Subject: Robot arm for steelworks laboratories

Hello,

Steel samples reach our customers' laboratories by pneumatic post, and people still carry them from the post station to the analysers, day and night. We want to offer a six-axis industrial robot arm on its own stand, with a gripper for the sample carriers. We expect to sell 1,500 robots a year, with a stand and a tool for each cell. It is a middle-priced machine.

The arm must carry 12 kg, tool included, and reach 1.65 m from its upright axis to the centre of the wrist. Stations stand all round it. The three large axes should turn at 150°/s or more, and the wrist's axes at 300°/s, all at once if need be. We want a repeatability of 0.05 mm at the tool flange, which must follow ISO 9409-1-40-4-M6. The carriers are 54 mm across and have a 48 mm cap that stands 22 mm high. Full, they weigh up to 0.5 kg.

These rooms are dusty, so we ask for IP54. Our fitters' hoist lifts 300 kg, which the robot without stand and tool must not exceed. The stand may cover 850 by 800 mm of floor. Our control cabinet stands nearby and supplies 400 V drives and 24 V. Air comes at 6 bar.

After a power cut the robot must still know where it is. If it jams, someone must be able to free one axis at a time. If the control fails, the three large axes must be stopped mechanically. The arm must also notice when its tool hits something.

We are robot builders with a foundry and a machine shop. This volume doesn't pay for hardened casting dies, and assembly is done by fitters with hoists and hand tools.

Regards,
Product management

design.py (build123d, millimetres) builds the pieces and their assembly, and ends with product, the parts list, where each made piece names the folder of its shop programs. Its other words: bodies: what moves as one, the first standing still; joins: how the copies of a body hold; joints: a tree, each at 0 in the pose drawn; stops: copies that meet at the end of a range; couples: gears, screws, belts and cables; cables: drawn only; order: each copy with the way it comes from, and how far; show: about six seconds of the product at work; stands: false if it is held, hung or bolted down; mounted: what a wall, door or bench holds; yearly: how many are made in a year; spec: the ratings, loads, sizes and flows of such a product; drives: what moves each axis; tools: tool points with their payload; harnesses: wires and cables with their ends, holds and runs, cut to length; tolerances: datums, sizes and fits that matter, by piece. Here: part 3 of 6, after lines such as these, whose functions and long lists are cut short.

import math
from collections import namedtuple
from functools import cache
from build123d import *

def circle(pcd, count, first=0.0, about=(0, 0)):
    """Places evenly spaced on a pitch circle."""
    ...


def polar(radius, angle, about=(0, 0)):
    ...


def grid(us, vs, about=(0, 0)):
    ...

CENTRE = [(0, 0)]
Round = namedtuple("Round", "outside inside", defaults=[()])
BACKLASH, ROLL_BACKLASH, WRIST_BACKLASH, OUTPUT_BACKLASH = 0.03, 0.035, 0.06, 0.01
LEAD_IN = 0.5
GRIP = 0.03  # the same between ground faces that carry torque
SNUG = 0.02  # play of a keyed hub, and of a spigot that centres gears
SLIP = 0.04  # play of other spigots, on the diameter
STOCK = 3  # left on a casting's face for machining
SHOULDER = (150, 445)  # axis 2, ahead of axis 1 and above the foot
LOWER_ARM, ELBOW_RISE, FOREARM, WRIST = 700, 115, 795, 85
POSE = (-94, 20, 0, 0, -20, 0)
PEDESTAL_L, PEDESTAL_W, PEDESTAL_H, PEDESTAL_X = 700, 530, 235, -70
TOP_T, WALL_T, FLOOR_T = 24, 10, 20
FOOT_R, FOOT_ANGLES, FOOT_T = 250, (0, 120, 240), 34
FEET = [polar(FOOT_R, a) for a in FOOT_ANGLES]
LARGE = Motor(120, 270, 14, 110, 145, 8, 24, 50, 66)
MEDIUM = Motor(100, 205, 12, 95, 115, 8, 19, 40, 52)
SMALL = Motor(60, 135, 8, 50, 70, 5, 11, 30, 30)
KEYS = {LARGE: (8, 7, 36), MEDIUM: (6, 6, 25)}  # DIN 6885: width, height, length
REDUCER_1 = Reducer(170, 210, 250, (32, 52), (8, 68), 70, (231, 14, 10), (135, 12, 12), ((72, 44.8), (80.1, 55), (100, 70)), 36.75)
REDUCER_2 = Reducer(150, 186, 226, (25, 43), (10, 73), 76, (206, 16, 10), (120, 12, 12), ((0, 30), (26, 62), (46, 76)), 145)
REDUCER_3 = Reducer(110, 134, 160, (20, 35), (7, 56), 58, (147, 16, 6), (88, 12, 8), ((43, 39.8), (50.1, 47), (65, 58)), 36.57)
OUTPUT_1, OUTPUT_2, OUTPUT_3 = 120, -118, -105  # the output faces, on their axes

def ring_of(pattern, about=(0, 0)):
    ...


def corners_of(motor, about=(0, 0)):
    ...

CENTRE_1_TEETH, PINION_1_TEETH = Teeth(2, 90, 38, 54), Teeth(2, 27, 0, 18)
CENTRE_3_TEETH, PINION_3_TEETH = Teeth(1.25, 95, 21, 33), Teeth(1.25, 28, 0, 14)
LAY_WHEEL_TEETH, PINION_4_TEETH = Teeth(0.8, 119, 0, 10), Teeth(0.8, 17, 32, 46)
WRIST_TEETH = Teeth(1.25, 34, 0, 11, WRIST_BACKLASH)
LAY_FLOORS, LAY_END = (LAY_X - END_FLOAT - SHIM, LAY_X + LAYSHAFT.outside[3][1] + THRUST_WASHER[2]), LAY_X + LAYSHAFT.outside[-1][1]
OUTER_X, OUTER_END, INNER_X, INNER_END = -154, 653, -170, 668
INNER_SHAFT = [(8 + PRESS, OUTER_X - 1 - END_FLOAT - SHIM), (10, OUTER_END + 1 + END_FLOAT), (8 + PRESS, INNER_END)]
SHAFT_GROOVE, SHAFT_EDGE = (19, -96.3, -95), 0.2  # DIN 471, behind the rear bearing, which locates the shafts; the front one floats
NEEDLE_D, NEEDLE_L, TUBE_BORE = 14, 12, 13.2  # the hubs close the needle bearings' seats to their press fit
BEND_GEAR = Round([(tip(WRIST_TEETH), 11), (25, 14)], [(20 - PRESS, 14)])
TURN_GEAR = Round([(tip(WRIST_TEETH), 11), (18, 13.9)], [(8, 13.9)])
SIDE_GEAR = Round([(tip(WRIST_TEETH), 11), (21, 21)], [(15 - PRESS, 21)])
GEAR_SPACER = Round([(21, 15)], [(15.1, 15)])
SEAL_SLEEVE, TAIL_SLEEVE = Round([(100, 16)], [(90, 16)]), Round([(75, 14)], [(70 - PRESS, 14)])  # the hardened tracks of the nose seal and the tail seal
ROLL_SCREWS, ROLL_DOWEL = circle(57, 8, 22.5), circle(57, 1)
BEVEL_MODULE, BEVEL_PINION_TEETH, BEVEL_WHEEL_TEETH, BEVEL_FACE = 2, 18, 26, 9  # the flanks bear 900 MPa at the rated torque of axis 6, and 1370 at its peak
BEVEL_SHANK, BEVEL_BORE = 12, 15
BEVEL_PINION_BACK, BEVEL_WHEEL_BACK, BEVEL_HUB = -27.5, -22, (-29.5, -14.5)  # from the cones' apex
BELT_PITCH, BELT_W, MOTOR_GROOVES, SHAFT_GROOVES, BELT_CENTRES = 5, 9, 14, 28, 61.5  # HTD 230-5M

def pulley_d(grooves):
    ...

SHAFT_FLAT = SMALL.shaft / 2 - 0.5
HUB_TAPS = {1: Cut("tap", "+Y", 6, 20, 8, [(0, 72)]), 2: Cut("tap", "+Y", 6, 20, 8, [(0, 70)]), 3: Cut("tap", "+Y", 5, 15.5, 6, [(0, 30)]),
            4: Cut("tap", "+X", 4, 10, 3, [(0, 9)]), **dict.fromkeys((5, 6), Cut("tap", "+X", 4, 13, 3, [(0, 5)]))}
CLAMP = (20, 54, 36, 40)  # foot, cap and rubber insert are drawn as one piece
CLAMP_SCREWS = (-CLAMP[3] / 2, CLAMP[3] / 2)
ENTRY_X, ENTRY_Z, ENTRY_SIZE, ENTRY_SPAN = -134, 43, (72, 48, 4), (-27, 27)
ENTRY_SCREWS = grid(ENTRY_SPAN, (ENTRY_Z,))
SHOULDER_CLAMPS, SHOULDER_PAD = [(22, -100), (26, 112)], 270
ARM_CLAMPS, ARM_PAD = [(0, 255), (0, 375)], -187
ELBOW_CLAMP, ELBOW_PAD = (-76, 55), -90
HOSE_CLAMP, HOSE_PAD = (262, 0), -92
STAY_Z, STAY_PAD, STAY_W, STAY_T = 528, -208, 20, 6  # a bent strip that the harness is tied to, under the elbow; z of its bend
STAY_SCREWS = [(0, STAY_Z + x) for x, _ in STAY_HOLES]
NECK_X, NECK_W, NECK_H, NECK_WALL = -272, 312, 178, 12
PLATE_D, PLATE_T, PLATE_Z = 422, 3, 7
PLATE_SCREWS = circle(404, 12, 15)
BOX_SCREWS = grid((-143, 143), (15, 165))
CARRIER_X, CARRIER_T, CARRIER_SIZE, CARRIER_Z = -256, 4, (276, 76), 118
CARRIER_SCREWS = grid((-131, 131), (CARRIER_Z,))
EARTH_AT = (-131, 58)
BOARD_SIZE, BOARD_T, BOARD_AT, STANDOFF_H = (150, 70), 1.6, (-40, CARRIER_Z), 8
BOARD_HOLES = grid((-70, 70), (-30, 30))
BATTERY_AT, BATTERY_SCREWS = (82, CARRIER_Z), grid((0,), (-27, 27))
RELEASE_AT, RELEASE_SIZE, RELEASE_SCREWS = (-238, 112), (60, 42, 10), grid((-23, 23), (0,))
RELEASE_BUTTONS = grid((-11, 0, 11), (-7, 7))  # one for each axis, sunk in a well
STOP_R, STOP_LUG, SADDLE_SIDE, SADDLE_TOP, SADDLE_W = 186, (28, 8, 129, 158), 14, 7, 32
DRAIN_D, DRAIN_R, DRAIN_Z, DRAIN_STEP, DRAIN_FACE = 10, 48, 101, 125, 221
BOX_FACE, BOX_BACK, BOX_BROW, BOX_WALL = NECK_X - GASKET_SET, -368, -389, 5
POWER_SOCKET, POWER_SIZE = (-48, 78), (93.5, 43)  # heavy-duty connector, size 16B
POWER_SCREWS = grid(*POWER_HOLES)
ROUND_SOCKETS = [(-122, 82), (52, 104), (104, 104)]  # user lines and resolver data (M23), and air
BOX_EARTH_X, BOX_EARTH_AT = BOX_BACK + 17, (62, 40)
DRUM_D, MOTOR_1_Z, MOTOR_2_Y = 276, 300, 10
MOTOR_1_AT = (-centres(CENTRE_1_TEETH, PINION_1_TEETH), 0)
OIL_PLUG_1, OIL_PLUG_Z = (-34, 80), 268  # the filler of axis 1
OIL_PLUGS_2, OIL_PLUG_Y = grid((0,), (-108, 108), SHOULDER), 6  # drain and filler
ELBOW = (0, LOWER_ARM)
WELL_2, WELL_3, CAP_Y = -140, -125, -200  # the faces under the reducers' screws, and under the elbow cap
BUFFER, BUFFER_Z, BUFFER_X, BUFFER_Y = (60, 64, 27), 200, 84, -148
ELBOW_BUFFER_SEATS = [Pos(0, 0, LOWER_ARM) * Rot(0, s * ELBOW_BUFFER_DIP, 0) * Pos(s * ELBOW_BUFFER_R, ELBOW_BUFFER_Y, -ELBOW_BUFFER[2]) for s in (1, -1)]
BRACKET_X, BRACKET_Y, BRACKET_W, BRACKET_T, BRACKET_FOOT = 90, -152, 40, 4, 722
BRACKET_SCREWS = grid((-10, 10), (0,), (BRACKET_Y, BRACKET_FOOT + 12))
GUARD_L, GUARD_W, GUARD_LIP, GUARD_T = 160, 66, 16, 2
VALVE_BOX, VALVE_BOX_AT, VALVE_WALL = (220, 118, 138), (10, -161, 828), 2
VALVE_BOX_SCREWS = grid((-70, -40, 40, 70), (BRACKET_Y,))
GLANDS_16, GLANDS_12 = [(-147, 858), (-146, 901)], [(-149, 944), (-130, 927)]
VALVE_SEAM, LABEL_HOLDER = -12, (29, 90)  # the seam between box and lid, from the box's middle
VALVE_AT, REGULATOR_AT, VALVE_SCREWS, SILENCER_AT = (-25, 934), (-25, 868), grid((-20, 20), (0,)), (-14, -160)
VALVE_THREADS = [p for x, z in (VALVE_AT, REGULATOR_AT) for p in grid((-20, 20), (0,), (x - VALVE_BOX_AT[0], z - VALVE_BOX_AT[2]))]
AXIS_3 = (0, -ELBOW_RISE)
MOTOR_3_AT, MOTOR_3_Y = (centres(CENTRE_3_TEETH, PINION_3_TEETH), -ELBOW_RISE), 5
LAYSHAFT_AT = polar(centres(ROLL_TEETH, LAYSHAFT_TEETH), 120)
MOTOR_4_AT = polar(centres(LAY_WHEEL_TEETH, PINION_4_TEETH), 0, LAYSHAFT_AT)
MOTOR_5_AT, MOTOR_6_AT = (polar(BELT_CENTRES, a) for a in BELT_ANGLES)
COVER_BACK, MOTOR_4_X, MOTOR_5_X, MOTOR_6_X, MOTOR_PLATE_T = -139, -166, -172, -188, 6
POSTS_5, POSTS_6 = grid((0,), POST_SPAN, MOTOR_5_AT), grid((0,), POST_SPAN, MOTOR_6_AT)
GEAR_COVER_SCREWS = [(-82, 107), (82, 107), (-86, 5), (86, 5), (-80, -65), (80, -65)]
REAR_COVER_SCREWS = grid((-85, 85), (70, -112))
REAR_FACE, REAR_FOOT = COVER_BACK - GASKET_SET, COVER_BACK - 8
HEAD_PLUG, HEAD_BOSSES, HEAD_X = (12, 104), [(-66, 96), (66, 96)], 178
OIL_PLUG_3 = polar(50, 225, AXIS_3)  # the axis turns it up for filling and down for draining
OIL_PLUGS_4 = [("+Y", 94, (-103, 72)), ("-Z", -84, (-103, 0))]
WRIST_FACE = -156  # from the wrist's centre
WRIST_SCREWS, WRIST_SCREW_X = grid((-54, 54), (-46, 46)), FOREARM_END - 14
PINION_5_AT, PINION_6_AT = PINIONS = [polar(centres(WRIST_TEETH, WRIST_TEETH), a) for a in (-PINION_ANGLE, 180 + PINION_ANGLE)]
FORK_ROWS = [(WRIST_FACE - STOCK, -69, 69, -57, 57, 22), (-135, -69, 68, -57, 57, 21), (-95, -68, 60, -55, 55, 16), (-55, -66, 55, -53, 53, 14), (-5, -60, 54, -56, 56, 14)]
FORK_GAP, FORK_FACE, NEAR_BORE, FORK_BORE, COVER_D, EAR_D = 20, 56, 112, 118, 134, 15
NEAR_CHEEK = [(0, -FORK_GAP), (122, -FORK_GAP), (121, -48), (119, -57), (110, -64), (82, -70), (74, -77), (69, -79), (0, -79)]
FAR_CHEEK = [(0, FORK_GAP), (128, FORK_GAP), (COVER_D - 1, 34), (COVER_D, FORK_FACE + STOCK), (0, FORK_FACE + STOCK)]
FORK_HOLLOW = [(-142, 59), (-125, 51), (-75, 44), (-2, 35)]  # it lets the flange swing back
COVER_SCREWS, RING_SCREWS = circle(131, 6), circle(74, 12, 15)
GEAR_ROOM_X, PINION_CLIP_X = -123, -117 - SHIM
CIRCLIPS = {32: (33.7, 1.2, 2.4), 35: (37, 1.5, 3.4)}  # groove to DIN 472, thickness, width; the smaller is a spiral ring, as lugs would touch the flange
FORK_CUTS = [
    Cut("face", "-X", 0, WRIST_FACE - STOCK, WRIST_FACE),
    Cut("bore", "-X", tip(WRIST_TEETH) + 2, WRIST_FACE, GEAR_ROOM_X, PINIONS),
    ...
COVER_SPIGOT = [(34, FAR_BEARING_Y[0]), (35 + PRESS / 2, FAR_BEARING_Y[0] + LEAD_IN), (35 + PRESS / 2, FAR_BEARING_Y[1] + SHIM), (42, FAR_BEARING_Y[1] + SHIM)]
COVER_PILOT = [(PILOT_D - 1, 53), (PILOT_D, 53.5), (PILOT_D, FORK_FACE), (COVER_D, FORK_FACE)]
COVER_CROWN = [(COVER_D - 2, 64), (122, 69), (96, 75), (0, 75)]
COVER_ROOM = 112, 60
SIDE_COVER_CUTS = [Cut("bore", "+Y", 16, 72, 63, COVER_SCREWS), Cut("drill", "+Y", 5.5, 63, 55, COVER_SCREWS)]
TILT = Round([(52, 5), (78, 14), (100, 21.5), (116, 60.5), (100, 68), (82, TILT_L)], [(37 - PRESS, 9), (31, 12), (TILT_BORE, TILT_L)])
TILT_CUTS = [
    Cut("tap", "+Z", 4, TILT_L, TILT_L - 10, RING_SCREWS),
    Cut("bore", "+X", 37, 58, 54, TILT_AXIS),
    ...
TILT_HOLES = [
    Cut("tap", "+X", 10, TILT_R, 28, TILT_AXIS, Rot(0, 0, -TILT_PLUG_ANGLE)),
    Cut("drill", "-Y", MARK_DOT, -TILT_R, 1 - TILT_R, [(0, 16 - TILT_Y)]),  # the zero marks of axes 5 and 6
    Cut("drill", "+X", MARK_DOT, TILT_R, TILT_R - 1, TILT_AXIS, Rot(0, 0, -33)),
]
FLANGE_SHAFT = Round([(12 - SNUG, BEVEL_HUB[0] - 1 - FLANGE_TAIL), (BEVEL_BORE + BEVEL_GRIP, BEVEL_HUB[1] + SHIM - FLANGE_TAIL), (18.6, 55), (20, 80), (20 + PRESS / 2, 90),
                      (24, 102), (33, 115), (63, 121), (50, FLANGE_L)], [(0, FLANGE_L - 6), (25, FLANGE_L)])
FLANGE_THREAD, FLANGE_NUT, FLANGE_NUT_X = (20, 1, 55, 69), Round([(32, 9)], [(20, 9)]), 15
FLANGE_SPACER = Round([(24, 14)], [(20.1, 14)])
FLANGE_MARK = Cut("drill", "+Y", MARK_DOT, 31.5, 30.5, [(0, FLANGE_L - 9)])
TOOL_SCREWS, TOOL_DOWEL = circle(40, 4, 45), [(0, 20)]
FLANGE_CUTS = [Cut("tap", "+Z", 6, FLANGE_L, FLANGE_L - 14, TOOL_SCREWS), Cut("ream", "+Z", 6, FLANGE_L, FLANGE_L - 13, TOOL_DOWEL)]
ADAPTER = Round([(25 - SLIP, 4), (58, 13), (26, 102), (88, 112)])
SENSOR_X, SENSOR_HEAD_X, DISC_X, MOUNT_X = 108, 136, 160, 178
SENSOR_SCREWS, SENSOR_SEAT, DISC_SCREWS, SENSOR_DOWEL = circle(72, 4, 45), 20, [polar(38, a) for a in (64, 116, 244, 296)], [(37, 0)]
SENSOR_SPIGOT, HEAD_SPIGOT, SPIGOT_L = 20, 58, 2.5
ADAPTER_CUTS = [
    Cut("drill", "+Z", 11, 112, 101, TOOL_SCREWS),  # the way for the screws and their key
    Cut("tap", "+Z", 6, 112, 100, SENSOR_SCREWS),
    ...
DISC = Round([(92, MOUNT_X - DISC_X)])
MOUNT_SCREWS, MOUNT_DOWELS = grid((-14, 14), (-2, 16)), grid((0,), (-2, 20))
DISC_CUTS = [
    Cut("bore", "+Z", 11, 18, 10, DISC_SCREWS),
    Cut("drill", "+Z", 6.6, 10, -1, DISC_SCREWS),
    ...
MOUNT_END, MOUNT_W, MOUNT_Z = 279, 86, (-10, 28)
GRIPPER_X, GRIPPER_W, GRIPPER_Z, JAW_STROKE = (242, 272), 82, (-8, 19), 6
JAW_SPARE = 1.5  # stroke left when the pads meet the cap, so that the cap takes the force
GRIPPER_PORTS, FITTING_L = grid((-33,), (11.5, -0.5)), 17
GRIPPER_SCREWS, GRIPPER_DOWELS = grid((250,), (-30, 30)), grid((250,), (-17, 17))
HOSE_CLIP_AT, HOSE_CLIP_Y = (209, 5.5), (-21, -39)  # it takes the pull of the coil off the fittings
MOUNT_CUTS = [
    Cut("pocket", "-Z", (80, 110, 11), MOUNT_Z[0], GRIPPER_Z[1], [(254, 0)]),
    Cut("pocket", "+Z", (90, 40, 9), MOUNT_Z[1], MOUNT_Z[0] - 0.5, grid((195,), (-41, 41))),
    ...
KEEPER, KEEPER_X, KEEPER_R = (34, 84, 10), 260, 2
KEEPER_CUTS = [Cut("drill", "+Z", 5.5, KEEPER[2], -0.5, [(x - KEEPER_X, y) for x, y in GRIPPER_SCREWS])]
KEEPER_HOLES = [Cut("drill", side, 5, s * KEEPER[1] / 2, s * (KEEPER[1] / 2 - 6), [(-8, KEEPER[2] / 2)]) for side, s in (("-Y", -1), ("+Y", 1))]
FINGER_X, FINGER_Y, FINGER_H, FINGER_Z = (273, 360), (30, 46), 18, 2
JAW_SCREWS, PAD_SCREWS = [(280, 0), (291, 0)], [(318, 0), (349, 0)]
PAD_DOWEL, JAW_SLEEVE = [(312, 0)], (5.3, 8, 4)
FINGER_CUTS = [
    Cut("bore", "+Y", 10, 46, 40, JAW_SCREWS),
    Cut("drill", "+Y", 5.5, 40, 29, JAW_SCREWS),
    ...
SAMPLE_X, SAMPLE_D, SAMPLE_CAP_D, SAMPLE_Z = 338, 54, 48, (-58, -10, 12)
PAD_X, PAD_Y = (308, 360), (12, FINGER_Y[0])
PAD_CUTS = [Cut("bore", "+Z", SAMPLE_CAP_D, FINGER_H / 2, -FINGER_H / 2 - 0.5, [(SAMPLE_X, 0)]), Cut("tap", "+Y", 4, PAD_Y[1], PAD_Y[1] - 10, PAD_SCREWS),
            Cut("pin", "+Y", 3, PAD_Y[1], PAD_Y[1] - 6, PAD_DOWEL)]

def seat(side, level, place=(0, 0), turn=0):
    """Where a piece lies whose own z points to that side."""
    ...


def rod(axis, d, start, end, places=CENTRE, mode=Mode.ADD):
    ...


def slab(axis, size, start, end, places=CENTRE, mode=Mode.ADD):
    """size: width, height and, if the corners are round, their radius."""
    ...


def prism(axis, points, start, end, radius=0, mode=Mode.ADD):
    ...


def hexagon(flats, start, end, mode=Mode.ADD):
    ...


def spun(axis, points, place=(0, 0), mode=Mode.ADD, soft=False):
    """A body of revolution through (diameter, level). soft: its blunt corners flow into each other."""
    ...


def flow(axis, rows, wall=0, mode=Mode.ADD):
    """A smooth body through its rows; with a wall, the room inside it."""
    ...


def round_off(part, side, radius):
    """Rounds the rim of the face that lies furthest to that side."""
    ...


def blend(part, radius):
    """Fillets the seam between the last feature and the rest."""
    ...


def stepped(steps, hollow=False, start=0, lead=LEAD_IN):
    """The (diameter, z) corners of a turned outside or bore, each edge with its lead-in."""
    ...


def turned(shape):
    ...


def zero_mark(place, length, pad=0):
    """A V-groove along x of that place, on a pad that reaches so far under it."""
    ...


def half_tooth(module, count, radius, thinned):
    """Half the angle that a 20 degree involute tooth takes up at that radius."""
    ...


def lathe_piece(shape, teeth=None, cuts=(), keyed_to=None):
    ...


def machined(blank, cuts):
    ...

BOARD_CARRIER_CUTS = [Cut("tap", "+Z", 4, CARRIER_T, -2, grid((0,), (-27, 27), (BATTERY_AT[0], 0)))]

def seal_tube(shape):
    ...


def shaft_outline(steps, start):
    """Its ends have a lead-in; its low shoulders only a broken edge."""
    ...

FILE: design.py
def make_inner_shaft():
    with BuildPart() as shaft:
        spun("Z", [(0, INNER_X), *shaft_outline(INNER_SHAFT, INNER_X), (0, INNER_END)])
    return shaft.part


def make_seal_sleeve():
    return lathe_piece(SEAL_SLEEVE)


def make_tail_sleeve():
    return seal_tube(TAIL_SLEEVE)


def make_outer_shaft_gear():
    return lathe_piece(BEND_GEAR, WRIST_TEETH)


def make_inner_shaft_gear():
    return lathe_piece(TURN_GEAR, WRIST_TEETH)


# ================================================================ Wrist
def wrist_fork_casting():
    with BuildPart() as hollows:
        for s in (1, -1):
            flow("X", [(x, -30, 30, *sorted((s * z, s * 90)), 8) for x, z in FORK_HOLLOW])
        rod("Y", 128, -FORK_GAP, -40, mode=Mode.SUBTRACT)
    with BuildPart() as fork:
        flow("X", FORK_ROWS)
        spun("Y", NEAR_CHEEK, soft=True)
        blend(fork, 4)
        add(hollows.part, mode=Mode.SUBTRACT)
        spun("Y", FAR_CHEEK, soft=True)
        for place in COVER_SCREWS:
            spun("Y", [(0, 31), (6, 32), (EAR_D - 1, 39), (EAR_D, FORK_FACE + STOCK), (0, FORK_FACE + STOCK)], place, soft=True)
        spun("X", [(0, 0), (40, 0), (34, 50), (24, 60), (10, 62), (0, 62)], (PINION_6_AT[0] - 6, PINION_6_AT[1]), soft=True)  # the boss in line with the near pinion
        spun("Y", [(0, -49), (5, -48), (9, -44), (9, -36), (5, -32), (0, -31)], polar(59.5, -6), soft=True)  # the rib beside it
        rod("Y", 120, -FORK_GAP, FORK_GAP, mode=Mode.SUBTRACT)
        zero_mark(seat("+Z", 65, (0, FORK_GAP + 5), 90), 12)
        spun("Y", [(0, 0), (108, 0), (108, -57), (60, -57), (56, -54), (0, -54)], mode=Mode.SUBTRACT)
        prism("X", [(24, 26), (-24, 26), (-50, -12), (-40, -38), (40, -38), (50, -12)], WRIST_FACE - STOCK, GEAR_ROOM_X, 8, Mode.SUBTRACT)
        prism("X", [(-11, -37), (11, -37), (14, 0), (52, 6), (48, 37), (-56, 37), (-58, 6), (-14, 0)], -132, -70, 5, Mode.SUBTRACT)
    return fork.part


def make_wrist_fork():
    return machined(wrist_fork_casting(), FORK_CUTS)


def side_cover_blank(stock=0):
    (d, floor), face = COVER_ROOM, FORK_FACE - stock
    spigot, pilot = ([(d + 2 * stock * (k < 3), y - stock) for k, (d, y) in enumerate(points)] for points in (COVER_SPIGOT, COVER_PILOT))
    with BuildPart() as cover:
        spun("Y", [(0, spigot[0][1]), *spigot, (spigot[-1][0], floor), (d, floor), (d, pilot[0][1]), *dict.fromkeys([*pilot, COVER_PILOT[-1]]), *COVER_CROWN])
        rod("Y", EAR_D, face, 65, COVER_SCREWS)
    return cover.part


def make_wrist_cover():
    return machined(side_cover_blank(), SIDE_COVER_CUTS)


def make_wrist_input_gear():
    return lathe_piece(SIDE_GEAR, WRIST_TEETH)


def make_gear_spacer():
    return lathe_piece(GEAR_SPACER)


def make_tilt_housing():
    return lathe_piece(TILT, cuts=TILT_CUTS + TILT_HOLES)

def bevel_point(count, mate, height, share=1.0):
    """(diameter, z) of a point on the back cone, that high above the pitch cone, brought toward the apex by share. The apex is the origin."""
    cone = math.atan2(count, mate)
    return share * (BEVEL_MODULE * count + 2 * height * math.cos(cone)), share * (height * math.sin(cone) - BEVEL_MODULE * mate / 2)


BEVEL_CONE = BEVEL_MODULE / 2 * math.hypot(BEVEL_PINION_TEETH, BEVEL_WHEEL_TEETH)
BEVEL_TOE = 1 - BEVEL_FACE / BEVEL_CONE
BEVEL_TIP, BEVEL_ROOT = 0.8 * BEVEL_MODULE, -BEVEL_MODULE  # stub teeth


def bevel_gap(count, mate, steps=8):
    """One flank of the gap that lies on x, at the heel, from root to tip."""
    cone = math.atan2(count, mate)
    virtual = count / math.cos(cone)
    points = []
    for k in range(steps + 1):
        height = BEVEL_ROOT + (BEVEL_TIP + 0.3 - BEVEL_ROOT) * k / steps
        d, z = bevel_point(count, mate, height)
        angle = math.pi / count - half_tooth(BEVEL_MODULE, virtual, BEVEL_MODULE * virtual / 2 + height, OUTPUT_BACKLASH) / math.cos(cone)
        points.append(Vector(*polar(d / 2, math.degrees(angle)), z))
    return points


def bevel_gear(section, count, mate):
    flank = bevel_gap(count, mate)
    rim = flank + [Vector(p.X, -p.Y, p.Z) for p in reversed(flank)]
    mean = sum(rim, Vector()).normalized()
    ends = [Face(Wire.make_polygon([p * (reach / p.dot(mean)) for p in rim])) for reach in (0.5 * BEVEL_CONE, 1.25 * BEVEL_CONE)]
    with BuildPart() as gear:
        spun("Z", section)
        gap = loft(ends, ruled=True, mode=Mode.PRIVATE)
        add([Rot(0, 0, 360 * k / count) * gap for k in range(count)], mode=Mode.SUBTRACT)
    return gear.part


def bevel_pinion_section():
    heel, toe = (bevel_point(BEVEL_PINION_TEETH, BEVEL_WHEEL_TEETH, BEVEL_TIP, share) for share in (1, BEVEL_TOE))
    shank = BEVEL_SHANK + GRIP
    return [(0, -66), (shank - 1, -66), (shank, -65.5), (shank, -32), (18, -32), (18, BEVEL_PINION_BACK), (heel[0], BEVEL_PINION_BACK), heel, toe, (0, toe[1])]


def bevel_wheel_outside():
    heel, toe = (bevel_point(BEVEL_WHEEL_TEETH, BEVEL_PINION_TEETH, BEVEL_TIP, share) for share in (1, BEVEL_TOE))
    return [(27, BEVEL_HUB[0]), (28, BEVEL_HUB[0] + LEAD_IN), (28, BEVEL_WHEEL_BACK), (46, BEVEL_WHEEL_BACK), heel, toe]


def bevel_wheel_bore():
    face, (start, end) = bevel_wheel_outside()[-1][1], BEVEL_HUB
    return [*stepped([(BEVEL_BORE, end)], hollow=True, start=start), (21.3, end), (21.3, end + 0.6), (34, end + 0.6), (34, face)]  # the small recess centres its shim


def make_bevel_pinion():
    return bevel_gear(bevel_pinion_section(), BEVEL_PINION_TEETH, BEVEL_WHEEL_TEETH)


def make_bevel_wheel():
    return bevel_gear(bevel_wheel_outside() + bevel_wheel_bore()[::-1], BEVEL_WHEEL_TEETH, BEVEL_PINION_TEETH)


def make_tool_flange():
    return lathe_piece(FLANGE_SHAFT, cuts=[*FLANGE_CUTS, FLANGE_MARK])


def make_flange_spacer():
    return lathe_piece(FLANGE_SPACER)


# ================================================================ Tool
def make_tool_adapter():
    return lathe_piece(ADAPTER, cuts=ADAPTER_CUTS)


def make_tool_disc():
    return lathe_piece(DISC, cuts=DISC_CUTS)


def bar(xs, ys, zs):
    with BuildPart() as block:
        slab("Z", (xs[1] - xs[0], ys[1] - ys[0]), *zs, [(sum(xs) / 2, sum(ys) / 2)])
    return block.part


def gripper_mount_blank():
    return bar((MOUNT_X, MOUNT_END), (-MOUNT_W / 2, MOUNT_W / 2), MOUNT_Z)


def make_gripper_mount():
    return machined(gripper_mount_blank(), MOUNT_CUTS)


def gripper_keeper_blank():
    with BuildPart() as plate:
        slab("Z", (*KEEPER[:2], KEEPER_R), 0, KEEPER[2])
    return plate.part


def make_gripper_keeper():
    return machined(gripper_keeper_blank(), KEEPER_CUTS + KEEPER_HOLES)


def finger_blank():
    return bar(FINGER_X, FINGER_Y, (-FINGER_H / 2, FINGER_H / 2))


def make_finger():
    return machined(finger_blank(), FINGER_CUTS)


def finger_pad_blank():
    return bar(PAD_X, PAD_Y, (-FINGER_H / 2, FINGER_H / 2))


def make_finger_pad():
    return machined(finger_pad_blank(), PAD_CUTS)


# ================================================================ Bought parts, modelled simply
@cache
def make_screw(standard, d, length):
    with BuildPart() as screw:
        shank = [(0, -length), (d - 1.2, -length), (d, 0.6 - length), (d, 0)]
        if standard == "ISO4762":
            head, top, key = {3: 5.5, 4: 7, 5: 8.5, 6: 10, 8: 13, 10: 16, 12: 18, 16: 24}[d], d, {3: 2.5, 4: 3, 5: 4, 6: 5}.get(d, d - 2)
            spun("Z", [*shank, (head, 0), (head, 0.9 * d), (0.89 * head, d), (0, d)])
        elif standard == "ISO7380":
            head, top, key = {3: 5.7, 4: 7.6, 5: 9.5, 6: 10.5}[d], 0.55 * d, {3: 2, 4: 2.5, 5: 3, 6: 4}[d]
            spun("Z", [*shank, (head, 0), (head, 0.15 * top), (0.85 * head, 0.55 * top), (0.52 * head, top), (0, top)])
        else:
            top, key = 0, d / 2
            spun("Z", [*shank, (0, 0)])
        hexagon(key, top, top - 0.45 * d, Mode.SUBTRACT)
    return screw.part


def make_anchor():
    """What stands above the concrete: stud, washer and nut."""
    with BuildPart() as anchor:
        turned(Round([(20, FLOOR_T), (37, FLOOR_T + 3), (20, FLOOR_T + 34)]))
        hexagon(30, FLOOR_T + 3, FLOOR_T + 20)
    return anchor.part


@cache
def make_ring(bore, outside, width):
    """A washer, dowel or needle bearing."""
    with BuildPart() as ring:
        spun("Z", [(bore, 0), *(stepped([(outside, width)]) if width > 3 else [(outside, 0), (outside, width)]), (bore, width)])
    return ring.part


@cache
def make_bearing_ring(bore, outside, width, outer):
    """The outer ring is drawn with the path of its balls."""
    mean, depth = (bore + outside) / 2, (outside - bore) / 2
    ball = min(0.6 * depth, 0.7 * width)
    with BuildPart() as ring:
        turned(Round([(outside, width)], [(mean + 0.4 * depth, width)]) if outer else Round([(mean - 0.4 * depth, width)], [(bore, width)]))
        path = circle(0.6 * depth + (0 if outer else 0.06), 8, 22.5)
        spun("Z", [(mean + 2 * r, width / 2 + z * ball / (0.6 * depth)) for r, z in path], mode=Mode.ADD if outer else Mode.SUBTRACT)
    return ring.part


def make_circlip(bore):
    groove, thickness, width = CIRCLIPS[bore]
    with BuildPart() as clip:
        rod("Z", groove, 0, thickness)
        rod("Z", groove - 2 * width, 0, thickness, mode=Mode.SUBTRACT)
        slab("Z", (bore, 6), 0, thickness, [(bore / 2, 0)], Mode.SUBTRACT)
    return clip.part


def make_shaft_circlip():
    with BuildPart() as clip:
        rod("Z", 24.4, 0, 1.2)
        rod("Z", SHAFT_GROOVE[0], 0, 1.2, mode=Mode.SUBTRACT)
        slab("Z", (20, 3), 0, 1.2, [(10, 0)], Mode.SUBTRACT)
    return clip.part


def make_lock_nut():
    with BuildPart() as nut:
        turned(FLANGE_NUT)
        d, width = FLANGE_NUT.outside[0]
        with PolarLocations(d / 2, 4, 45):
            Box(4, 4, 2 * width, mode=Mode.SUBTRACT)
        add(seat("+X", d / 2, (0, width / 2)) * hexagon(2.5, 0, -2.5, Mode.PRIVATE), mode=Mode.SUBTRACT)  # the socket of its set screw
    return nut.part


def make_edge_bush(bore):
    with BuildPart() as bush:
        spun("Z", [(bore, -8), (bore, 0), (bore + 3, 0), (bore + 3, 2.5), (bore, 2.5), (bore - 2, 1.2), (bore - 2, -8)], soft=True)
    return bush.part


def make_lip_seal(bore, outside, width):
    rim = outside - (outside - bore) / 3
    with BuildPart() as seal:
        spun("Z", [(bore + 1.5, 0), (outside - 1, 0), (outside, 0.5), (outside, width - 0.5), (outside - 1, width), (rim, width), (rim, 1.5),
                   (bore + 3.5, 1.5), (bore + 3, width - 1), (bore, width - 1), (bore, width - 2)])
    return seal.part


def make_end_cap(d, width):
    with BuildPart() as cap:
        turned(Round([(d, width)], [(d - 5, width - 2), (0, width)]))
    return cap.part


def make_grommet(hole, bore, wall):
    with BuildPart() as grommet:
        spun("Z", [(bore, -2), (hole + 4, -2), (hole + 4, 0), (hole + 0.6, 0), (hole + 0.6, wall), (hole - 6, wall), (bore, 1)])
    return grommet.part


def make_oil_plug():
    with BuildPart() as plug:
        spun("Z", [(0, -10), (12, -10), (12, 0), (17, 0), (17, 2.5), (16, 3), (0, 3)])
        hexagon(6, 3, -3, Mode.SUBTRACT)
    return plug.part


def motor_rooms(motor):
    """Where stator, brake and resolver begin, and where the last ends; z = 0 is the flange's face."""
    return [-round(share * motor.length) for share in (0.1, 0.6, 0.8, 0.92)]


def motor_socket(motor, line):
    """The middle of the mouth of its power or resolver socket."""
    side = -1 if line == "power" else 1
    return (11 * side, 39, 24 - motor.length) if motor == SMALL else (16 * side, motor.square / 2, 20 - motor.length)


PLUG_THREADS = {"power": 20, "resolver": 12}


@cache
def make_motor_case(motor):
    s, (front, brake, resolver, back) = motor.square, motor_rooms(motor)
    with BuildPart() as case:
        slab("Z", (s, s, s / 14), 0, -motor.length)
        round_off(case, "-Z", s / 30)
        slab("Z", (s, 2), -motor.flange, resolver - 8, grid((0,), (-s / 2, s / 2)), Mode.SUBTRACT)
        slab("Z", (2, s), -motor.flange, resolver - 8, grid((-s / 2, s / 2), (0,)), Mode.SUBTRACT)
        flute = 4 * motor.screw
        slab("Z", (flute, flute, motor.screw), -motor.flange, -motor.length, circle(motor.pcd + 3 * motor.screw, 4, 45), Mode.SUBTRACT)
        spun("Z", [(0, 0), (motor.pilot, 0), (motor.pilot, 2.5), (motor.pilot - 1, 3), (0, 3)])
        rod("Z", 1.125 * motor.screw, 0, -motor.flange, corners_of(motor), Mode.SUBTRACT)
        rod("Z", 0.85 * s, front, resolver, mode=Mode.SUBTRACT)
        rod("Z", 0.5 * s, resolver, back, mode=Mode.SUBTRACT)
        rod("Z", motor.shaft + 0.1, 3, front, mode=Mode.SUBTRACT)
        for line, thread in PLUG_THREADS.items():
            x, y, z = motor_socket(motor, line)
            if motor == SMALL:
                slab("Z", (19, 19, 2), z, 3 - motor.length, [(x, y - 1.5)])
            else:
                rod("Y", thread, y, y - 11, [(x, z)], Mode.SUBTRACT)
        if motor != SMALL:  # the sunk band along each side, and the seam and the screws of its end cover
            slab("Z", (0.4 * s, 4), front, resolver + 20, grid((0,), (-s / 2, s / 2)), Mode.SUBTRACT)
            slab("Z", (4, 0.4 * s), front, resolver + 20, grid((-s / 2, s / 2), (0,)), Mode.SUBTRACT)
            slab("Z", (s, 2), 5 - motor.length, 6 - motor.length, grid((0,), (-s / 2, s / 2)), Mode.SUBTRACT)
            slab("Z", (2, s), 5 - motor.length, 6 - motor.length, grid((-s / 2, s / 2), (0,)), Mode.SUBTRACT)
            rod("Z", 8, -motor.length, -motor.length - 3, circle(0.72 * s, 4, 45))
    return case.part


@cache
def make_motor_rotor(motor):
    front, brake, _, back = motor_rooms(motor)
    with BuildPart() as rotor:
        spun("Z", [(0, back + 0.2), (motor.shaft, back + 0.2), (motor.shaft, brake + 4), (motor.rotor, brake + 4), (motor.rotor, front - 8),
                   (motor.shaft + 8, front - 8), (motor.shaft + 8, front - 0.1), (motor.shaft, front - 0.1),
                   (motor.shaft, motor.reach - 0.5), (motor.shaft - 1, motor.reach), (0, motor.reach)])
        if motor in KEYS:
            width, height, length = KEYS[motor]
            slab("X", (width, length, width / 2 - 0.5), 0, motor.shaft / 2 + height / 2 - 0.4, [(0, motor.reach - length / 2 - 3)])
        else:
            slab("X", (motor.shaft, 22), SHAFT_FLAT, motor.shaft, [(0, motor.reach - 11)], Mode.SUBTRACT)
    return rotor.part


@cache
def make_motor_insert(motor, which):
    front, brake, resolver, back = motor_rooms(motor)
    outside, bore, start, end = {"stator": (0.85, motor.rotor + 1.5, front, brake + 1), "brake": (0.85, motor.shaft + 0.1, brake - 4, resolver),
                                 "resolver": (0.5, motor.shaft + 0.6, resolver - 3, back)}[which]
    with BuildPart() as insert:
        spun("Z", [(bore, start), (outside * motor.square, start), (outside * motor.square, end), (bore, end)])
    return insert.part


def carrier_outline(gear, play):
    """The output carrier, with the two rows of its main bearing."""
    d, (low, high) = gear.hub + play, gear.case
    rows = [p for z in (low + 12, high - 10) for p in ((d, z - 6), (d + 12, z - 3), (d + 12, z + 3), (d, z + 6))]
    return [(d - 1, 0), (d, 0.5), *rows, (d, gear.length)]


def make_reducer_case(gear):
    pilot = gear.pilot - SNUG
    with BuildPart() as case:
        spun("Z", [(0, gear.case[0]), *stepped([(pilot, gear.flange[0]), (gear.rim, gear.flange[1]), (pilot, gear.case[1])], start=gear.case[0]), (0, gear.case[1])])
        spun("Z", [(0, 0), *carrier_outline(gear, SLIP), (0, gear.length)], mode=Mode.SUBTRACT)
        rod("Z", 1.1 * gear.ring[2], *gear.flange, ring_of(gear.ring), Mode.SUBTRACT)
    return case.part


def make_reducer_output(gear):
    with BuildPart() as carrier:
        spun("Z", carrier_outline(gear, -SNUG) + stepped(gear.inside, hollow=True)[::-1])
        rod("Z", gear.output[2], 0, 2 * gear.output[2], ring_of(gear.output), Mode.SUBTRACT)
        if gear == REDUCER_1:
            rod("Z", DRAIN_D, 0, gear.length, [(0, DRAIN_R)], Mode.SUBTRACT)
            slab("Z", (DRAIN_D - 2, DRAIN_R), 0, 3, [(0, DRAIN_R / 2)], Mode.SUBTRACT)  # it drains the bore
    return carrier.part


def make_belt():
    """Its back, round both pulleys; the large one is at the origin."""
    small, large = pulley_d(MOTOR_GROOVES) / 2, pulley_d(SHAFT_GROOVES) / 2  # its teeth aren't drawn
    angle = math.degrees(math.acos((large - small) / BELT_CENTRES))
    with BuildPart() as belt:
        with BuildSketch():
            for rise, mode in ((1.6, Mode.ADD), (0.02, Mode.SUBTRACT)):
                a, b = ([polar(r + rise, t, at) for t in (angle, far, -angle)] for r, far, at in ((large, 180, (0, 0)), (small, 0, (BELT_CENTRES, 0))))
                with BuildLine():
                    ThreePointArc(*a)
                    ThreePointArc(*b)
                    Line(a[0], b[0])
                    Line(a[2], b[2])
                make_face(mode=mode)
        extrude(amount=BELT_W)
    return belt.part


@cache
def make_clamp(bore):
    length, width, height = CLAMP[:3]
    with BuildPart() as clamp:
        slab("Z", (length, width, 4), 0, height)
        rod("X", bore, -length, length, [(0, height / 2)], Mode.SUBTRACT)
        rod("Z", 5.5, 0, height, grid((0,), CLAMP_SCREWS), Mode.SUBTRACT)
    return clamp.part


def make_entry_clamp(bore):
    length, _, height = CLAMP[:3]
    with BuildPart() as clamp:
        slab("X", ENTRY_SIZE, -length / 2, length / 2, [(0, height / 2)])
        rod("X", bore, -length, length, [(0, height / 2)], Mode.SUBTRACT)
        rod("X", 5.5, -length, length, grid(ENTRY_SPAN, (height / 2,)), Mode.SUBTRACT)
    return clamp.part


def make_standoff():
    with BuildPart() as standoff:
        spun("Z", [(3, 0), (4.2, 0), (4.2, STANDOFF_H), (3, STANDOFF_H)])
    return standoff.part


def make_battery():
    with BuildPart() as pack:
        slab("Z", (16, 64, 4), 0, 2)
        slab("X", (38, 38, 10), -33, 33, [(0, 19)])
        rod("Z", 4.5, 0, 2, BATTERY_SCREWS, Mode.SUBTRACT)
    return pack.part


def make_brake_release():
    with BuildPart() as unit:
        slab("Z", RELEASE_SIZE, 0, 9)
        round_off(unit, "+Z", 2.5)
        slab("Z", (34, 28, 4), 4, 9, mode=Mode.SUBTRACT)
        rod("Z", 8, 4, 7, RELEASE_BUTTONS)
        rod("Z", 22, 0, -20)
        rod("Z", 4.5, 0, 9, RELEASE_SCREWS, Mode.SUBTRACT)
        rod("Z", 8, 5, 9, RELEASE_SCREWS, Mode.SUBTRACT)
    return unit.part


SOCKET_H, PLUG_L, HOOD_L = 16, 52, 84


def make_power_socket():
    w, h = POWER_SIZE
    with BuildPart() as socket:
        slab("Z", (113, h + 1, 5), 0, 4)
        slab("Z", (w, h, 6), 0, SOCKET_H)
        slab("Z", (80, 34, 6), 0, -12)
        rod("Z", 4.5, 0, 4, POWER_SCREWS, Mode.SUBTRACT)
        rod("Z", 5, SOCKET_H, 4, grid((-35, 35), (0,)), Mode.SUBTRACT)
    return socket.part


def make_power_plug():
    w, h = POWER_SIZE
    with BuildPart() as hood:
        slab("Z", (w, h, 6), SOCKET_H, HOOD_L - 8)
        round_off(hood, "+Z", 4)
        hexagon(32, HOOD_L - 8, HOOD_L + 4)
        spun("Z", [(0, HOOD_L), (30, HOOD_L), (26, HOOD_L + 14), (0, HOOD_L + 14)])
        rod("Z", 5.5, SOCKET_H, HOOD_L, grid((-35, 35), (0,)), Mode.SUBTRACT)
        rod("Z", 10, SOCKET_H + 40, HOOD_L, grid((-35, 35), (0,)), Mode.SUBTRACT)
    return hood.part


def make_round_socket(bore=0):
    with BuildPart() as socket:
        rod("Z", 20, -10, 0)
        hexagon(25, 0, 4)
        rod("Z", 23, 4, SOCKET_H)
        if bore:
            rod("Z", bore, -10, SOCKET_H, mode=Mode.SUBTRACT)
    return socket.part


def make_round_plug(bore=0):
    with BuildPart() as plug:
        spun("Z", [(23, 6), (28, 6), (28, 26), (24, 27), (24, 42), (20, PLUG_L), (bore, PLUG_L), (bore, SOCKET_H), (23, SOCKET_H)])
    return plug.part


MOTOR_PLUG_L = 22


def make_motor_plug(line):
    d = PLUG_THREADS[line]
    with BuildPart() as plug:
        spun("Z", [(0, -10), (d, -10), (d, 0), (d + 4, 0), (d + 4, 15), (d - 1, MOTOR_PLUG_L), (0, MOTOR_PLUG_L)])
        hexagon(d + 6, 0, 6)
    return plug.part


def make_valve_box():
    """Open toward -y; the origin is the middle of its floor."""
    (l, w, h), t = VALVE_BOX, VALVE_WALL  # walls that carry weld nuts are drawn as thick as the nuts
    x0, y0, z0 = VALVE_BOX_AT
    with BuildPart() as box:
        slab("Y", (l, h, 4), w / 2, VALVE_SEAM, [(0, h / 2)])
        slab("Y", (l - 2 * t - 4, h - t - 6), w / 2 - 6, -w / 2, [(-2, h / 2 + 2)], Mode.SUBTRACT)
        slab("Y", (14, 14), VALVE_SEAM, VALVE_SEAM + 12, lid_screws())
        rod("Y", 4, VALVE_SEAM, VALVE_SEAM + 12, lid_screws(), Mode.SUBTRACT)
        rod("Z", 6, 0, 6, [(x - x0, y - y0) for x, y in VALVE_BOX_SCREWS], Mode.SUBTRACT)
        rod("Y", 4, w / 2 - 6, w / 2 - 0.5, VALVE_THREADS, Mode.SUBTRACT)
        rod("Z", 12, 0, 6, [(SILENCER_AT[0] - x0, SILENCER_AT[1] - y0)], Mode.SUBTRACT)
        for d, places in ((16, GLANDS_16), (12, GLANDS_12)):
            rod("X", d, l / 2, l / 2 - 6, [(y - y0, z - z0) for y, z in places], Mode.SUBTRACT)
    return box.part


def lid_screws():
    l, _, h = VALVE_BOX
    return grid((9 - l / 2, l / 2 - 9), (9, h - 9))


def make_valve_box_lid():
    l, w, h = VALVE_BOX
    with BuildPart() as lid:
        slab("Y", (l, h, 4), VALVE_SEAM, -w / 2, [(0, h / 2)])
        round_off(lid, "-Y", 1.5)
        slab("Y", (l - 2 * VALVE_WALL, h - 2 * VALVE_WALL), VALVE_SEAM, VALVE_WALL - w / 2, [(0, h / 2)], Mode.SUBTRACT)
        slab("Y", (14, 14), VALVE_SEAM, VALVE_WALL - w / 2, lid_screws())
        rod("Y", 4.5, VALVE_SEAM, -w / 2, lid_screws(), Mode.SUBTRACT)
        rod("Y", 10, VALVE_SEAM - 3, -w / 2, lid_screws(), Mode.SUBTRACT)
        slab("Y", (108, 80, 3), -w / 2, -w / 2 - 2, [LABEL_HOLDER])
        slab("Y", (100, 72), -w / 2 - 1, -w / 2 - 2, [LABEL_HOLDER], Mode.SUBTRACT)
    return lid.part


def make_valve():
    with BuildPart() as valve:
        slab("Z", (60, 36, 2), 0, 20)
        slab("Z", (32, 26, 3), 0, 22, [(-46, 0)])
        rod("Z", 4.5, 0, 20, VALVE_SCREWS, Mode.SUBTRACT)
    return valve.part


def make_regulator():
    with BuildPart() as regulator:
        slab("Z", (60, 36, 2), 0, 20)
        rod("X", 18, -30, -58, [(0, 10)])  # its knob
        rod("Z", 4.5, 0, 20, VALVE_SCREWS, Mode.SUBTRACT)
    return regulator.part


def make_silencer():
    with BuildPart() as silencer:
        spun("Z", [(0, -14), (12, -14), (12, 0), (14, 0), (14, 16), (10, 18), (0, 18)])
        hexagon(16, 0, 4)
    return silencer.part


GLAND = {12: (15, 16.7, 22), 16: (19, 21.2, 25)}  # across flats, cap, height


def make_gland(thread):
    flats, cap, height = GLAND[thread]
    with BuildPart() as gland:
        spun("Z", [(0, -8), (thread, -8), (thread, 5.5), (cap, 5.5), (cap, height - 6), (thread, height), (0, height)])
        hexagon(flats, 0, 3.5)
        rod("Z", thread - 5.5, -8, height, mode=Mode.SUBTRACT)
    return gland.part


def make_sensor_body():
    with BuildPart() as body:
        turned(Round([(92, SENSOR_HEAD_X - SENSOR_X)]))
        spun("Z", [(0, -SPIGOT_L), (SENSOR_SPIGOT - 1, -SPIGOT_L), (SENSOR_SPIGOT - SNUG, LEAD_IN - SPIGOT_L), (SENSOR_SPIGOT - SNUG, 0), (0, 0)])
        rod("Z", 6.6, 0, SENSOR_SEAT, SENSOR_SCREWS, Mode.SUBTRACT)
        rod("Z", 11, SENSOR_SEAT, SENSOR_HEAD_X - SENSOR_X, SENSOR_SCREWS, Mode.SUBTRACT)
        rod("Z", 6, 0, 10, SENSOR_DOWEL, Mode.SUBTRACT)
        rod("X", 9, -44, -52, [(6, 21), (18, 7)])  # air and vent ports
        rod("X", 9, -38, -44, [(18, 7)])
        slab("Y", (4, 10, 1.9), 40, 46, [(-18, 9)], Mode.SUBTRACT)
    return body.part


def make_sensor_head():
    length = DISC_X - SENSOR_HEAD_X
    with BuildPart() as head:
        turned(Round([(90, length)]))
        spun("Z", [(0, length), (HEAD_SPIGOT - SNUG, length), (HEAD_SPIGOT - SNUG, length + SPIGOT_L - LEAD_IN), (HEAD_SPIGOT - 1, length + SPIGOT_L), (0, length + SPIGOT_L)])
        rod("Z", 11, 0, length, SENSOR_SCREWS, Mode.SUBTRACT)  # the way to the body's screws
        rod("Z", 6, length, length - 12, DISC_SCREWS, Mode.SUBTRACT)
        rod("Z", 6, length, length - 10, SENSOR_DOWEL, Mode.SUBTRACT)
        rod("Y", 14, 40, 53, [(0, 15)])
        rod("Y", 8, 53, 60, [(0, 15)])
    return head.part


def make_sensor_plug():
    with BuildPart() as plug:
        turned(Round([(11, 11), (9, 22)], [(8, 7), (0, 22)]))
        rod("X", 8, 2, -14, [(0, 17)])
    return plug.part


JAW_Y, JAW_H = (16, FINGER_Y[0]), 14
TIMING_D, TIMING_X = 8, GRIPPER_X[1] - 17  # the pinion between the jaws' racks
TIMING_PINION = Round([(4 - SLIP, 4.05), (TIMING_D, 9.95), (4 - SLIP, 14)])


def make_gripper_body():
    (x0, x1), (y0, y1) = GRIPPER_X, JAW_Y
    y0, y1 = y0 - JAW_SPARE, y1 + JAW_STROKE
    ways = grid((-(y0 + y1) / 2, (y0 + y1) / 2), (FINGER_Z,))
    with BuildPart() as body:
        slab("Z", (x1 - x0, GRIPPER_W, 1), *GRIPPER_Z, [((x0 + x1) / 2, 0)])
        slab("X", (y1 - y0 + 0.1, JAW_H + 0.1), x1, x1 - 6, ways, Mode.SUBTRACT)
        slab("X", (y1 - y0 + 0.1, JAW_H + 4.1), x1 - 5.95, x1 - 14.05, ways, Mode.SUBTRACT)
        slab("X", (2 * y0, 16), x1 - 7, x1 - 13, [(0, FINGER_Z)], Mode.SUBTRACT)
        rod("X", 4, TIMING_X - 1, x1 - 2, [(0, FINGER_Z)], Mode.SUBTRACT)
        rod("Z", 5.5, *GRIPPER_Z, GRIPPER_SCREWS, Mode.SUBTRACT)
        rod("Z", 6, GRIPPER_Z[1], GRIPPER_Z[1] - 9, GRIPPER_DOWELS, Mode.SUBTRACT)
        rod("X", 5, x0, x0 + 4.5, GRIPPER_PORTS, Mode.SUBTRACT)
    return body.part


def make_air_fitting():
    with BuildPart() as fitting:
        spun("Z", [(2.5, -4), (5, -4), (5, 0), (10, 0), (10, FITTING_L), (6, FITTING_L), (6, 3), (2.5, 3)])
    return fitting.part


def make_hose_clip():
    with BuildPart() as clip:
        slab("Y", (10, 24, 2), *HOSE_CLIP_Y, [HOSE_CLIP_AT])
        rod("X", 6, MOUNT_X, GRIPPER_X[0], GRIPPER_PORTS, Mode.SUBTRACT)
        rod("Y", 3.4, *HOSE_CLIP_Y, [HOSE_CLIP_AT], Mode.SUBTRACT)
    return clip.part


def make_gripper_jaw():
    x1, (y0, y1) = GRIPPER_X[1], JAW_Y
    with BuildPart() as jaw:
        slab("X", (y1 - y0, JAW_H + 4), x1 - 14, x1 - 6, [((y0 + y1) / 2, 0)])
        slab("X", (y1 - y0, JAW_H), x1 - 6, x1 + 25, [((y0 + y1) / 2, 0)])
        slab("X", (y0 + 12, 3), x1 - 12, x1 - 8, [(y0 / 2 - 6, TIMING_D / 2 + 1.6)])  # its rack
        rod("Y", 5, y1, y1 - 12, JAW_SCREWS, Mode.SUBTRACT)
        rod("Y", JAW_SLEEVE[1], y1, y1 - JAW_SLEEVE[2] / 2, JAW_SCREWS, Mode.SUBTRACT)
    return jaw.part


def make_sample_carrier():
    with BuildPart() as carrier:
        rod("Z", SAMPLE_D, *SAMPLE_Z[:2])
        round_off(carrier, "-Z", 2.5)
        rod("Z", 40, SAMPLE_Z[0] + 6, SAMPLE_Z[1], mode=Mode.SUBTRACT)
    return carrier.part


def make_sample_cap():
    _, low, top = SAMPLE_Z
    with BuildPart() as cap:
        spun("Z", [(0, low - 8), (40, low - 8), (40, low), (SAMPLE_CAP_D, low), (SAMPLE_CAP_D, top - 1), (SAMPLE_CAP_D - 2, top), (38, top), (35, top - 2), (0, top - 2)])
    return cap.part


# ================================================================ Where everything sits
def link_frames(pose):
    base = Pos(0, 0, PEDESTAL_H)
    shoulder = base * Rot(0, 0, pose[0])
    arm = shoulder * Pos(SHOULDER[0], 0, SHOULDER[1]) * Rot(0, pose[1], 0)
    housing = arm * Pos(0, 0, LOWER_ARM) * Rot(0, pose[2], 0) * Pos(0, 0, ELBOW_RISE)
    forearm = housing * Rot(pose[3], 0, 0)
    wrist = forearm * Pos(FOREARM, 0, 0)
    tilt = wrist * Rot(0, pose[4], 0)
    return base, shoulder, arm, housing, forearm, wrist, tilt, tilt * Pos(WRIST, 0, 0) * Rot(pose[5], 0, 0)


ON_BASE, ON_SHOULDER, ON_ARM, ON_HOUSING, ON_FOREARM, ON_WRIST, ON_TILT, ON_FLANGE = link_frames(POSE)
ON_FLOOR = Pos(PEDESTAL_X, 0, 0)
ON_CARRIER = ON_BASE * seat("-X", CARRIER_X, (0, CARRIER_Z))
ON_BOARD = ON_CARRIER * Pos(BOARD_AT[0], 0, STANDOFF_H)
ON_SOCKET = ON_BASE * seat("-X", BOX_BACK - 1, POWER_SOCKET)
ON_ROUND = [ON_BASE * seat("-X", BOX_BACK - 1, place) for place in ROUND_SOCKETS]
ON_VALVE_BOX = ON_ARM * Pos(*VALVE_BOX_AT)
ON_VALVE, ON_REGULATOR = (ON_ARM * seat("-Y", VALVE_BOX_AT[1] + VALVE_BOX[1] / 2 - 6, place) for place in (VALVE_AT, REGULATOR_AT))
ON_SILENCER = ON_ARM * seat("-Z", VALVE_BOX_AT[2], SILENCER_AT)
ON_JAWS = [ON_FLANGE * Pos(0, 0, FINGER_Z) * Rot(turn, 0, 0) for turn in (0, 180)]
ON_TIMING = ON_FLANGE * seat("+X", TIMING_X, (0, FINGER_Z))
ON_REDUCERS = {1: ON_SHOULDER * seat("+Z", OUTPUT_1), 2: ON_SHOULDER * seat("+Y", OUTPUT_2, SHOULDER), 3: ON_HOUSING * seat("+Y", OUTPUT_3, AXIS_3)}
MOTORS = {
    1: (LARGE, ON_SHOULDER * seat("-Z", MOTOR_1_Z, MOTOR_1_AT, 180)),
    2: (LARGE, ON_SHOULDER * seat("-Y", MOTOR_2_Y, SHOULDER, 90)),
    3: (MEDIUM, ON_HOUSING * seat("-Y", MOTOR_3_Y, MOTOR_3_AT, 90)),
    4: (SMALL, ON_HOUSING * seat("+X", MOTOR_4_X, MOTOR_4_AT, 90)),
    5: (SMALL, ON_HOUSING * seat("+X", MOTOR_5_X, MOTOR_5_AT, 90)),
    6: (SMALL, ON_HOUSING * seat("+X", MOTOR_6_X, MOTOR_6_AT, -90)),
}
# Each clamp's x runs along the harness.
CLAMPS = {
    "Base clamp": ON_BASE * Pos(ENTRY_X - CLAMP[0] / 2, 0, ENTRY_Z - CLAMP[2] / 2),
    "Shoulder clamp": ON_SHOULDER * seat("+Z", SHOULDER_PAD, SHOULDER_CLAMPS[0], -90),
    "Motor cable clamp": ON_SHOULDER * seat("+Z", SHOULDER_PAD, SHOULDER_CLAMPS[1], 90),
    "Lower clamp": ON_ARM * seat("-Y", ARM_PAD, ARM_CLAMPS[0], 90),
    "Upper clamp": ON_ARM * seat("-Y", ARM_PAD, ARM_CLAMPS[1], 90),
    "Elbow clamp": ON_HOUSING * seat("-Z", ELBOW_PAD, ELBOW_CLAMP, 180),
    "Hose clamp": ON_HOUSING * seat("-Z", HOSE_PAD, HOSE_CLAMP),
}


def in_mesh(driver, turn, driven, bearing):
    """How far a gear is turned to mesh with a driver that is turned so far; bearing: the way from the driver to it."""
    return bearing + 180 + (180 + (bearing - turn) * driver.count) / driven.count


PINION_1_TURN = in_mesh(CENTRE_1_TEETH, 0, PINION_1_TEETH, 180)
PINION_3_TURN = in_mesh(CENTRE_3_TEETH, 0, PINION_3_TEETH, 0)
PINION_4_TURN = in_mesh(LAY_WHEEL_TEETH, 0, PINION_4_TEETH, 0)
ROTOR_TURNS = {1: -PINION_1_TURN - 180, 2: -90, 3: -PINION_3_TURN - 90, 4: PINION_4_TURN - 90, 5: -90, 6: -90}  # key to keyway, flat to set screw
ON_HUBS = {
    1: ON_SHOULDER * seat("+Z", 202, MOTOR_1_AT, PINION_1_TURN),
    2: ON_REDUCERS[2] * Pos(0, 0, 32),
    3: ON_HOUSING * seat("+Y", -45, MOTOR_3_AT, PINION_3_TURN),
    4: ON_HOUSING * seat("+X", MOTOR_4_X + 12, MOTOR_4_AT, PINION_4_TURN),
    5: ON_HOUSING * seat("+X", MOTOR_5_X + 8, MOTOR_5_AT),
    6: ON_HOUSING * seat("+X", MOTOR_6_X + 8, MOTOR_6_AT, 180),
}
ON_BUFFERS = [ON_ARM * seat(side, x, (BUFFER_Y, BUFFER_Z)) for side, x in (("+X", BUFFER_X), ("-X", -BUFFER_X))]
ON_ELBOW_BUFFERS = [ON_ARM * place for place in ELBOW_BUFFER_SEATS]
ON_LAY_NEEDLES = ON_HOUSING * seat("+X", LAY_END - NEEDLE_L, LAYSHAFT_AT)
ON_STOP_LUG = ON_BASE * Pos(-STOP_R, 0, STOP_LUG[3])

ON_TUBE_1, ON_TUBE_3 = ON_BASE * Pos(0, 0, 88), ON_ARM * seat("+Y", WELL_3 - 4, ELBOW)
ON_TOOL_DOWELS = [ON_FLANGE * seat(side, level, place) for side, level, places in (
    ("+X", -8, TOOL_DOWEL), ("-X", SENSOR_X + 10, SENSOR_DOWEL), ("+X", DISC_X - 10, SENSOR_DOWEL), ("-X", MOUNT_X + 9, MOUNT_DOWELS), ("+Z", GRIPPER_Z[1] - 9, GRIPPER_DOWELS)) for place in places]
ON_OIL_PLUGS = [ON_SHOULDER * seat("+Z", OIL_PLUG_Z, OIL_PLUG_1), *(ON_SHOULDER * seat("+Y", OIL_PLUG_Y, place) for place in OIL_PLUGS_2),
                ON_HOUSING * seat("+Y", 0, OIL_PLUG_3), ON_HOUSING * seat("+X", HEAD_X, HEAD_PLUG), *(ON_HOUSING * seat(*plug) for plug in OIL_PLUGS_4),
                ON_BASE * seat("+Y", DRAIN_FACE, (0, DRAIN_Z))]
ON_STAY = ON_ARM * seat("-Y", STAY_PAD, (0, STAY_Z), 90)
GUARD_Y = ARM_PAD - CLAMP[2] - GUARD_T
CAP, BUTTON, GRUB = "ISO4762", "ISO7380", "ISO4026"
# Screws are of class 8.8, and 12.9 on the reducers, the roll wheel and ring gear 5; all, set screws too, go in with medium thread lock, which isn't listed as a join
# name: body, standard, thread, length, frame, the side that the head is on, the face under it, places
SCREWS = {
    "Foot bolt": ("base", CAP, 16, 60, ON_BASE, "+Z", FOOT_T + 3, FEET),
    "Base screw": ("base", CAP, 12, 45, ON_BASE, "-Z", 92, ring_of(REDUCER_1.output)),
    "Bottom plate screw": ("base", BUTTON, 5, 10, ON_BASE, "-Z", PLATE_Z - PLATE_T, PLATE_SCREWS),
    "Connection box screw": ("base", CAP, 6, 20, ON_BASE, "-X", NECK_X - 8, BOX_SCREWS),
    "Carrier screw": ("base", BUTTON, 5, 12, ON_BASE, "-X", CARRIER_X - CARRIER_T, CARRIER_SCREWS),
    "Earth stud": ("base", CAP, 5, 10, ON_BASE, "-X", CARRIER_X - 1, [EARTH_AT]),
    "Box earth stud": ("base", CAP, 5, 10, ON_BASE, "+X", BOX_EARTH_X + 1, [BOX_EARTH_AT]),
    "Stop buffer screw": ("base", BUTTON, 6, 20, ON_STOP_LUG, "+Z", 8, CENTRE),
    "Board screw": ("base", BUTTON, 3, 6, ON_BOARD, "+Z", BOARD_T, BOARD_HOLES),
    "Battery screw": ("base", BUTTON, 4, 6, ON_CARRIER, "+Z", CARRIER_T + 2, BOARD_CARRIER_CUTS[0].places),
    "Release screw": ("base", BUTTON, 4, 10, ON_BASE * Pos(*RELEASE_AT), "+Z", NECK_H + 6, RELEASE_SCREWS),
    "Socket screw": ("base", BUTTON, 4, 10, ON_SOCKET, "+Z", 4, POWER_SCREWS),
    "Hood screw": ("base", CAP, 5, 50, ON_SOCKET, "+Z", SOCKET_H + 40, grid((-35, 35), (0,))),
    "Reducer 1 screw": ("shoulder", CAP, 10, 35, ON_REDUCERS[1], "-Z", REDUCER_1.flange[0], ring_of(REDUCER_1.ring)),
    "Reducer 2 screw": ("shoulder", CAP, 10, 35, ON_REDUCERS[2], "-Z", REDUCER_2.flange[0], ring_of(REDUCER_2.ring)),
    "Reducer 3 screw": ("housing", CAP, 6, 25, ON_REDUCERS[3], "-Z", REDUCER_3.flange[0], ring_of(REDUCER_3.ring)),
    **{f"Motor {k} screw": ("shoulder" if k < 3 else "housing", CAP, m.screw, (30, 30, 25, 16, 14, 14)[k - 1], place, "-Z", -m.flange, corners_of(m))
       for k, (m, place) in MOTORS.items()},
    "Base clamp screw": ("base", CAP, 5, 30, ON_BASE, "-X", ENTRY_X - CLAMP[0], ENTRY_SCREWS),
    **{f"{name} screw": (body, CAP, 5, 45, CLAMPS[name], "+Z", CLAMP[2], grid((0,), CLAMP_SCREWS)) for name, body in
       (("Shoulder clamp", "shoulder"), ("Motor cable clamp", "shoulder"), ("Elbow clamp", "housing"), ("Hose clamp", "housing"))},
    "Arm foot screw": ("lower arm", CAP, 12, 40, ON_ARM, "-Y", WELL_2, ring_of(REDUCER_2.output)),
    "Arm head screw": ("lower arm", CAP, 8, 30, ON_ARM, "-Y", WELL_3, ring_of(REDUCER_3.output, ELBOW)),
    "Elbow cap screw": ("lower arm", CAP, 5, 16, ON_ARM, "-Y", CAP_Y - 7, circle(140, 6, 0, ELBOW)),
    "Guard screw": ("lower arm", CAP, 5, 50, ON_ARM, "-Y", GUARD_Y, [p for at in ARM_CLAMPS for p in grid(CLAMP_SCREWS, (0,), at)]),
    "Stay screw": ("lower arm", BUTTON, 6, 16, ON_ARM, "-Y", STAY_PAD - STAY_T, STAY_SCREWS),
    "Front buffer screw": ("lower arm", BUTTON, 6, 20, ON_ARM, "+X", BUFFER_X + 8, [(BUFFER_Y, BUFFER_Z)]),
    "Rear buffer screw": ("lower arm", BUTTON, 6, 20, ON_ARM, "-X", -BUFFER_X - 8, [(BUFFER_Y, BUFFER_Z)]),
    "Front bracket screw": ("lower arm", BUTTON, 6, 16, ON_ARM, "+X", BRACKET_X + BRACKET_T, BRACKET_SCREWS),
    "Rear bracket screw": ("lower arm", BUTTON, 6, 16, ON_ARM, "-X", -BRACKET_X - BRACKET_T, BRACKET_SCREWS),
    "Valve box screw": ("lower arm", BUTTON, 6, 10, ON_ARM, "-Z", VALVE_BOX_AT[2] - BRACKET_T, VALVE_BOX_SCREWS),
    "Lid screw": ("lower arm", BUTTON, 4, 12, ON_VALVE_BOX, "-Y", VALVE_SEAM - 3, lid_screws()),
    "Valve screw": ("lower arm", CAP, 4, 25, ON_VALVE, "+Z", 20, VALVE_SCREWS),
    "Regulator screw": ("lower arm", CAP, 4, 25, ON_REGULATOR, "+Z", 20, VALVE_SCREWS),
    **{name: ("lower arm", BUTTON, 6, 20, place, "+Z", 8, CENTRE) for name, place in zip(("Elbow buffer screw", "Rear elbow buffer screw"), ON_ELBOW_BUFFERS)},
    "Gear cover screw": ("housing", CAP, 6, 20, ON_HOUSING, "-X", COVER_BACK + 7, GEAR_COVER_SCREWS),
    "Plate 5 screw": ("housing", CAP, 6, 20, ON_HOUSING, "-X", MOTOR_5_X, POSTS_5),
    "Plate 6 screw": ("housing", CAP, 6, 20, ON_HOUSING, "-X", MOTOR_6_X, POSTS_6),
    "Rear cover screw": ("housing", CAP, 5, 16, ON_HOUSING, "-X", REAR_FOOT, REAR_COVER_SCREWS),
    **{f"Set screw {k}": (f"rotor {k}", GRUB, tap.size, length, ON_HUBS[k], tap.side, length + (MOTORS[k][0].shaft / 2 if k < 4 else SHAFT_FLAT), tap.places)
       for (k, tap), length in zip(HUB_TAPS.items(), (8, 8, 6, 5, 8, 8))},
    "Roll wheel screw": ("forearm", CAP, 6, 30, ON_FOREARM, "-X", -102, ROLL_SCREWS),
    "Wrist screw": ("forearm", CAP, 8, 30, ON_FOREARM, "-X", WRIST_SCREW_X, WRIST_SCREWS),
    "Wrist cover screw": ("forearm", CAP, 5, 16, ON_WRIST, "+Y", 63, COVER_SCREWS),
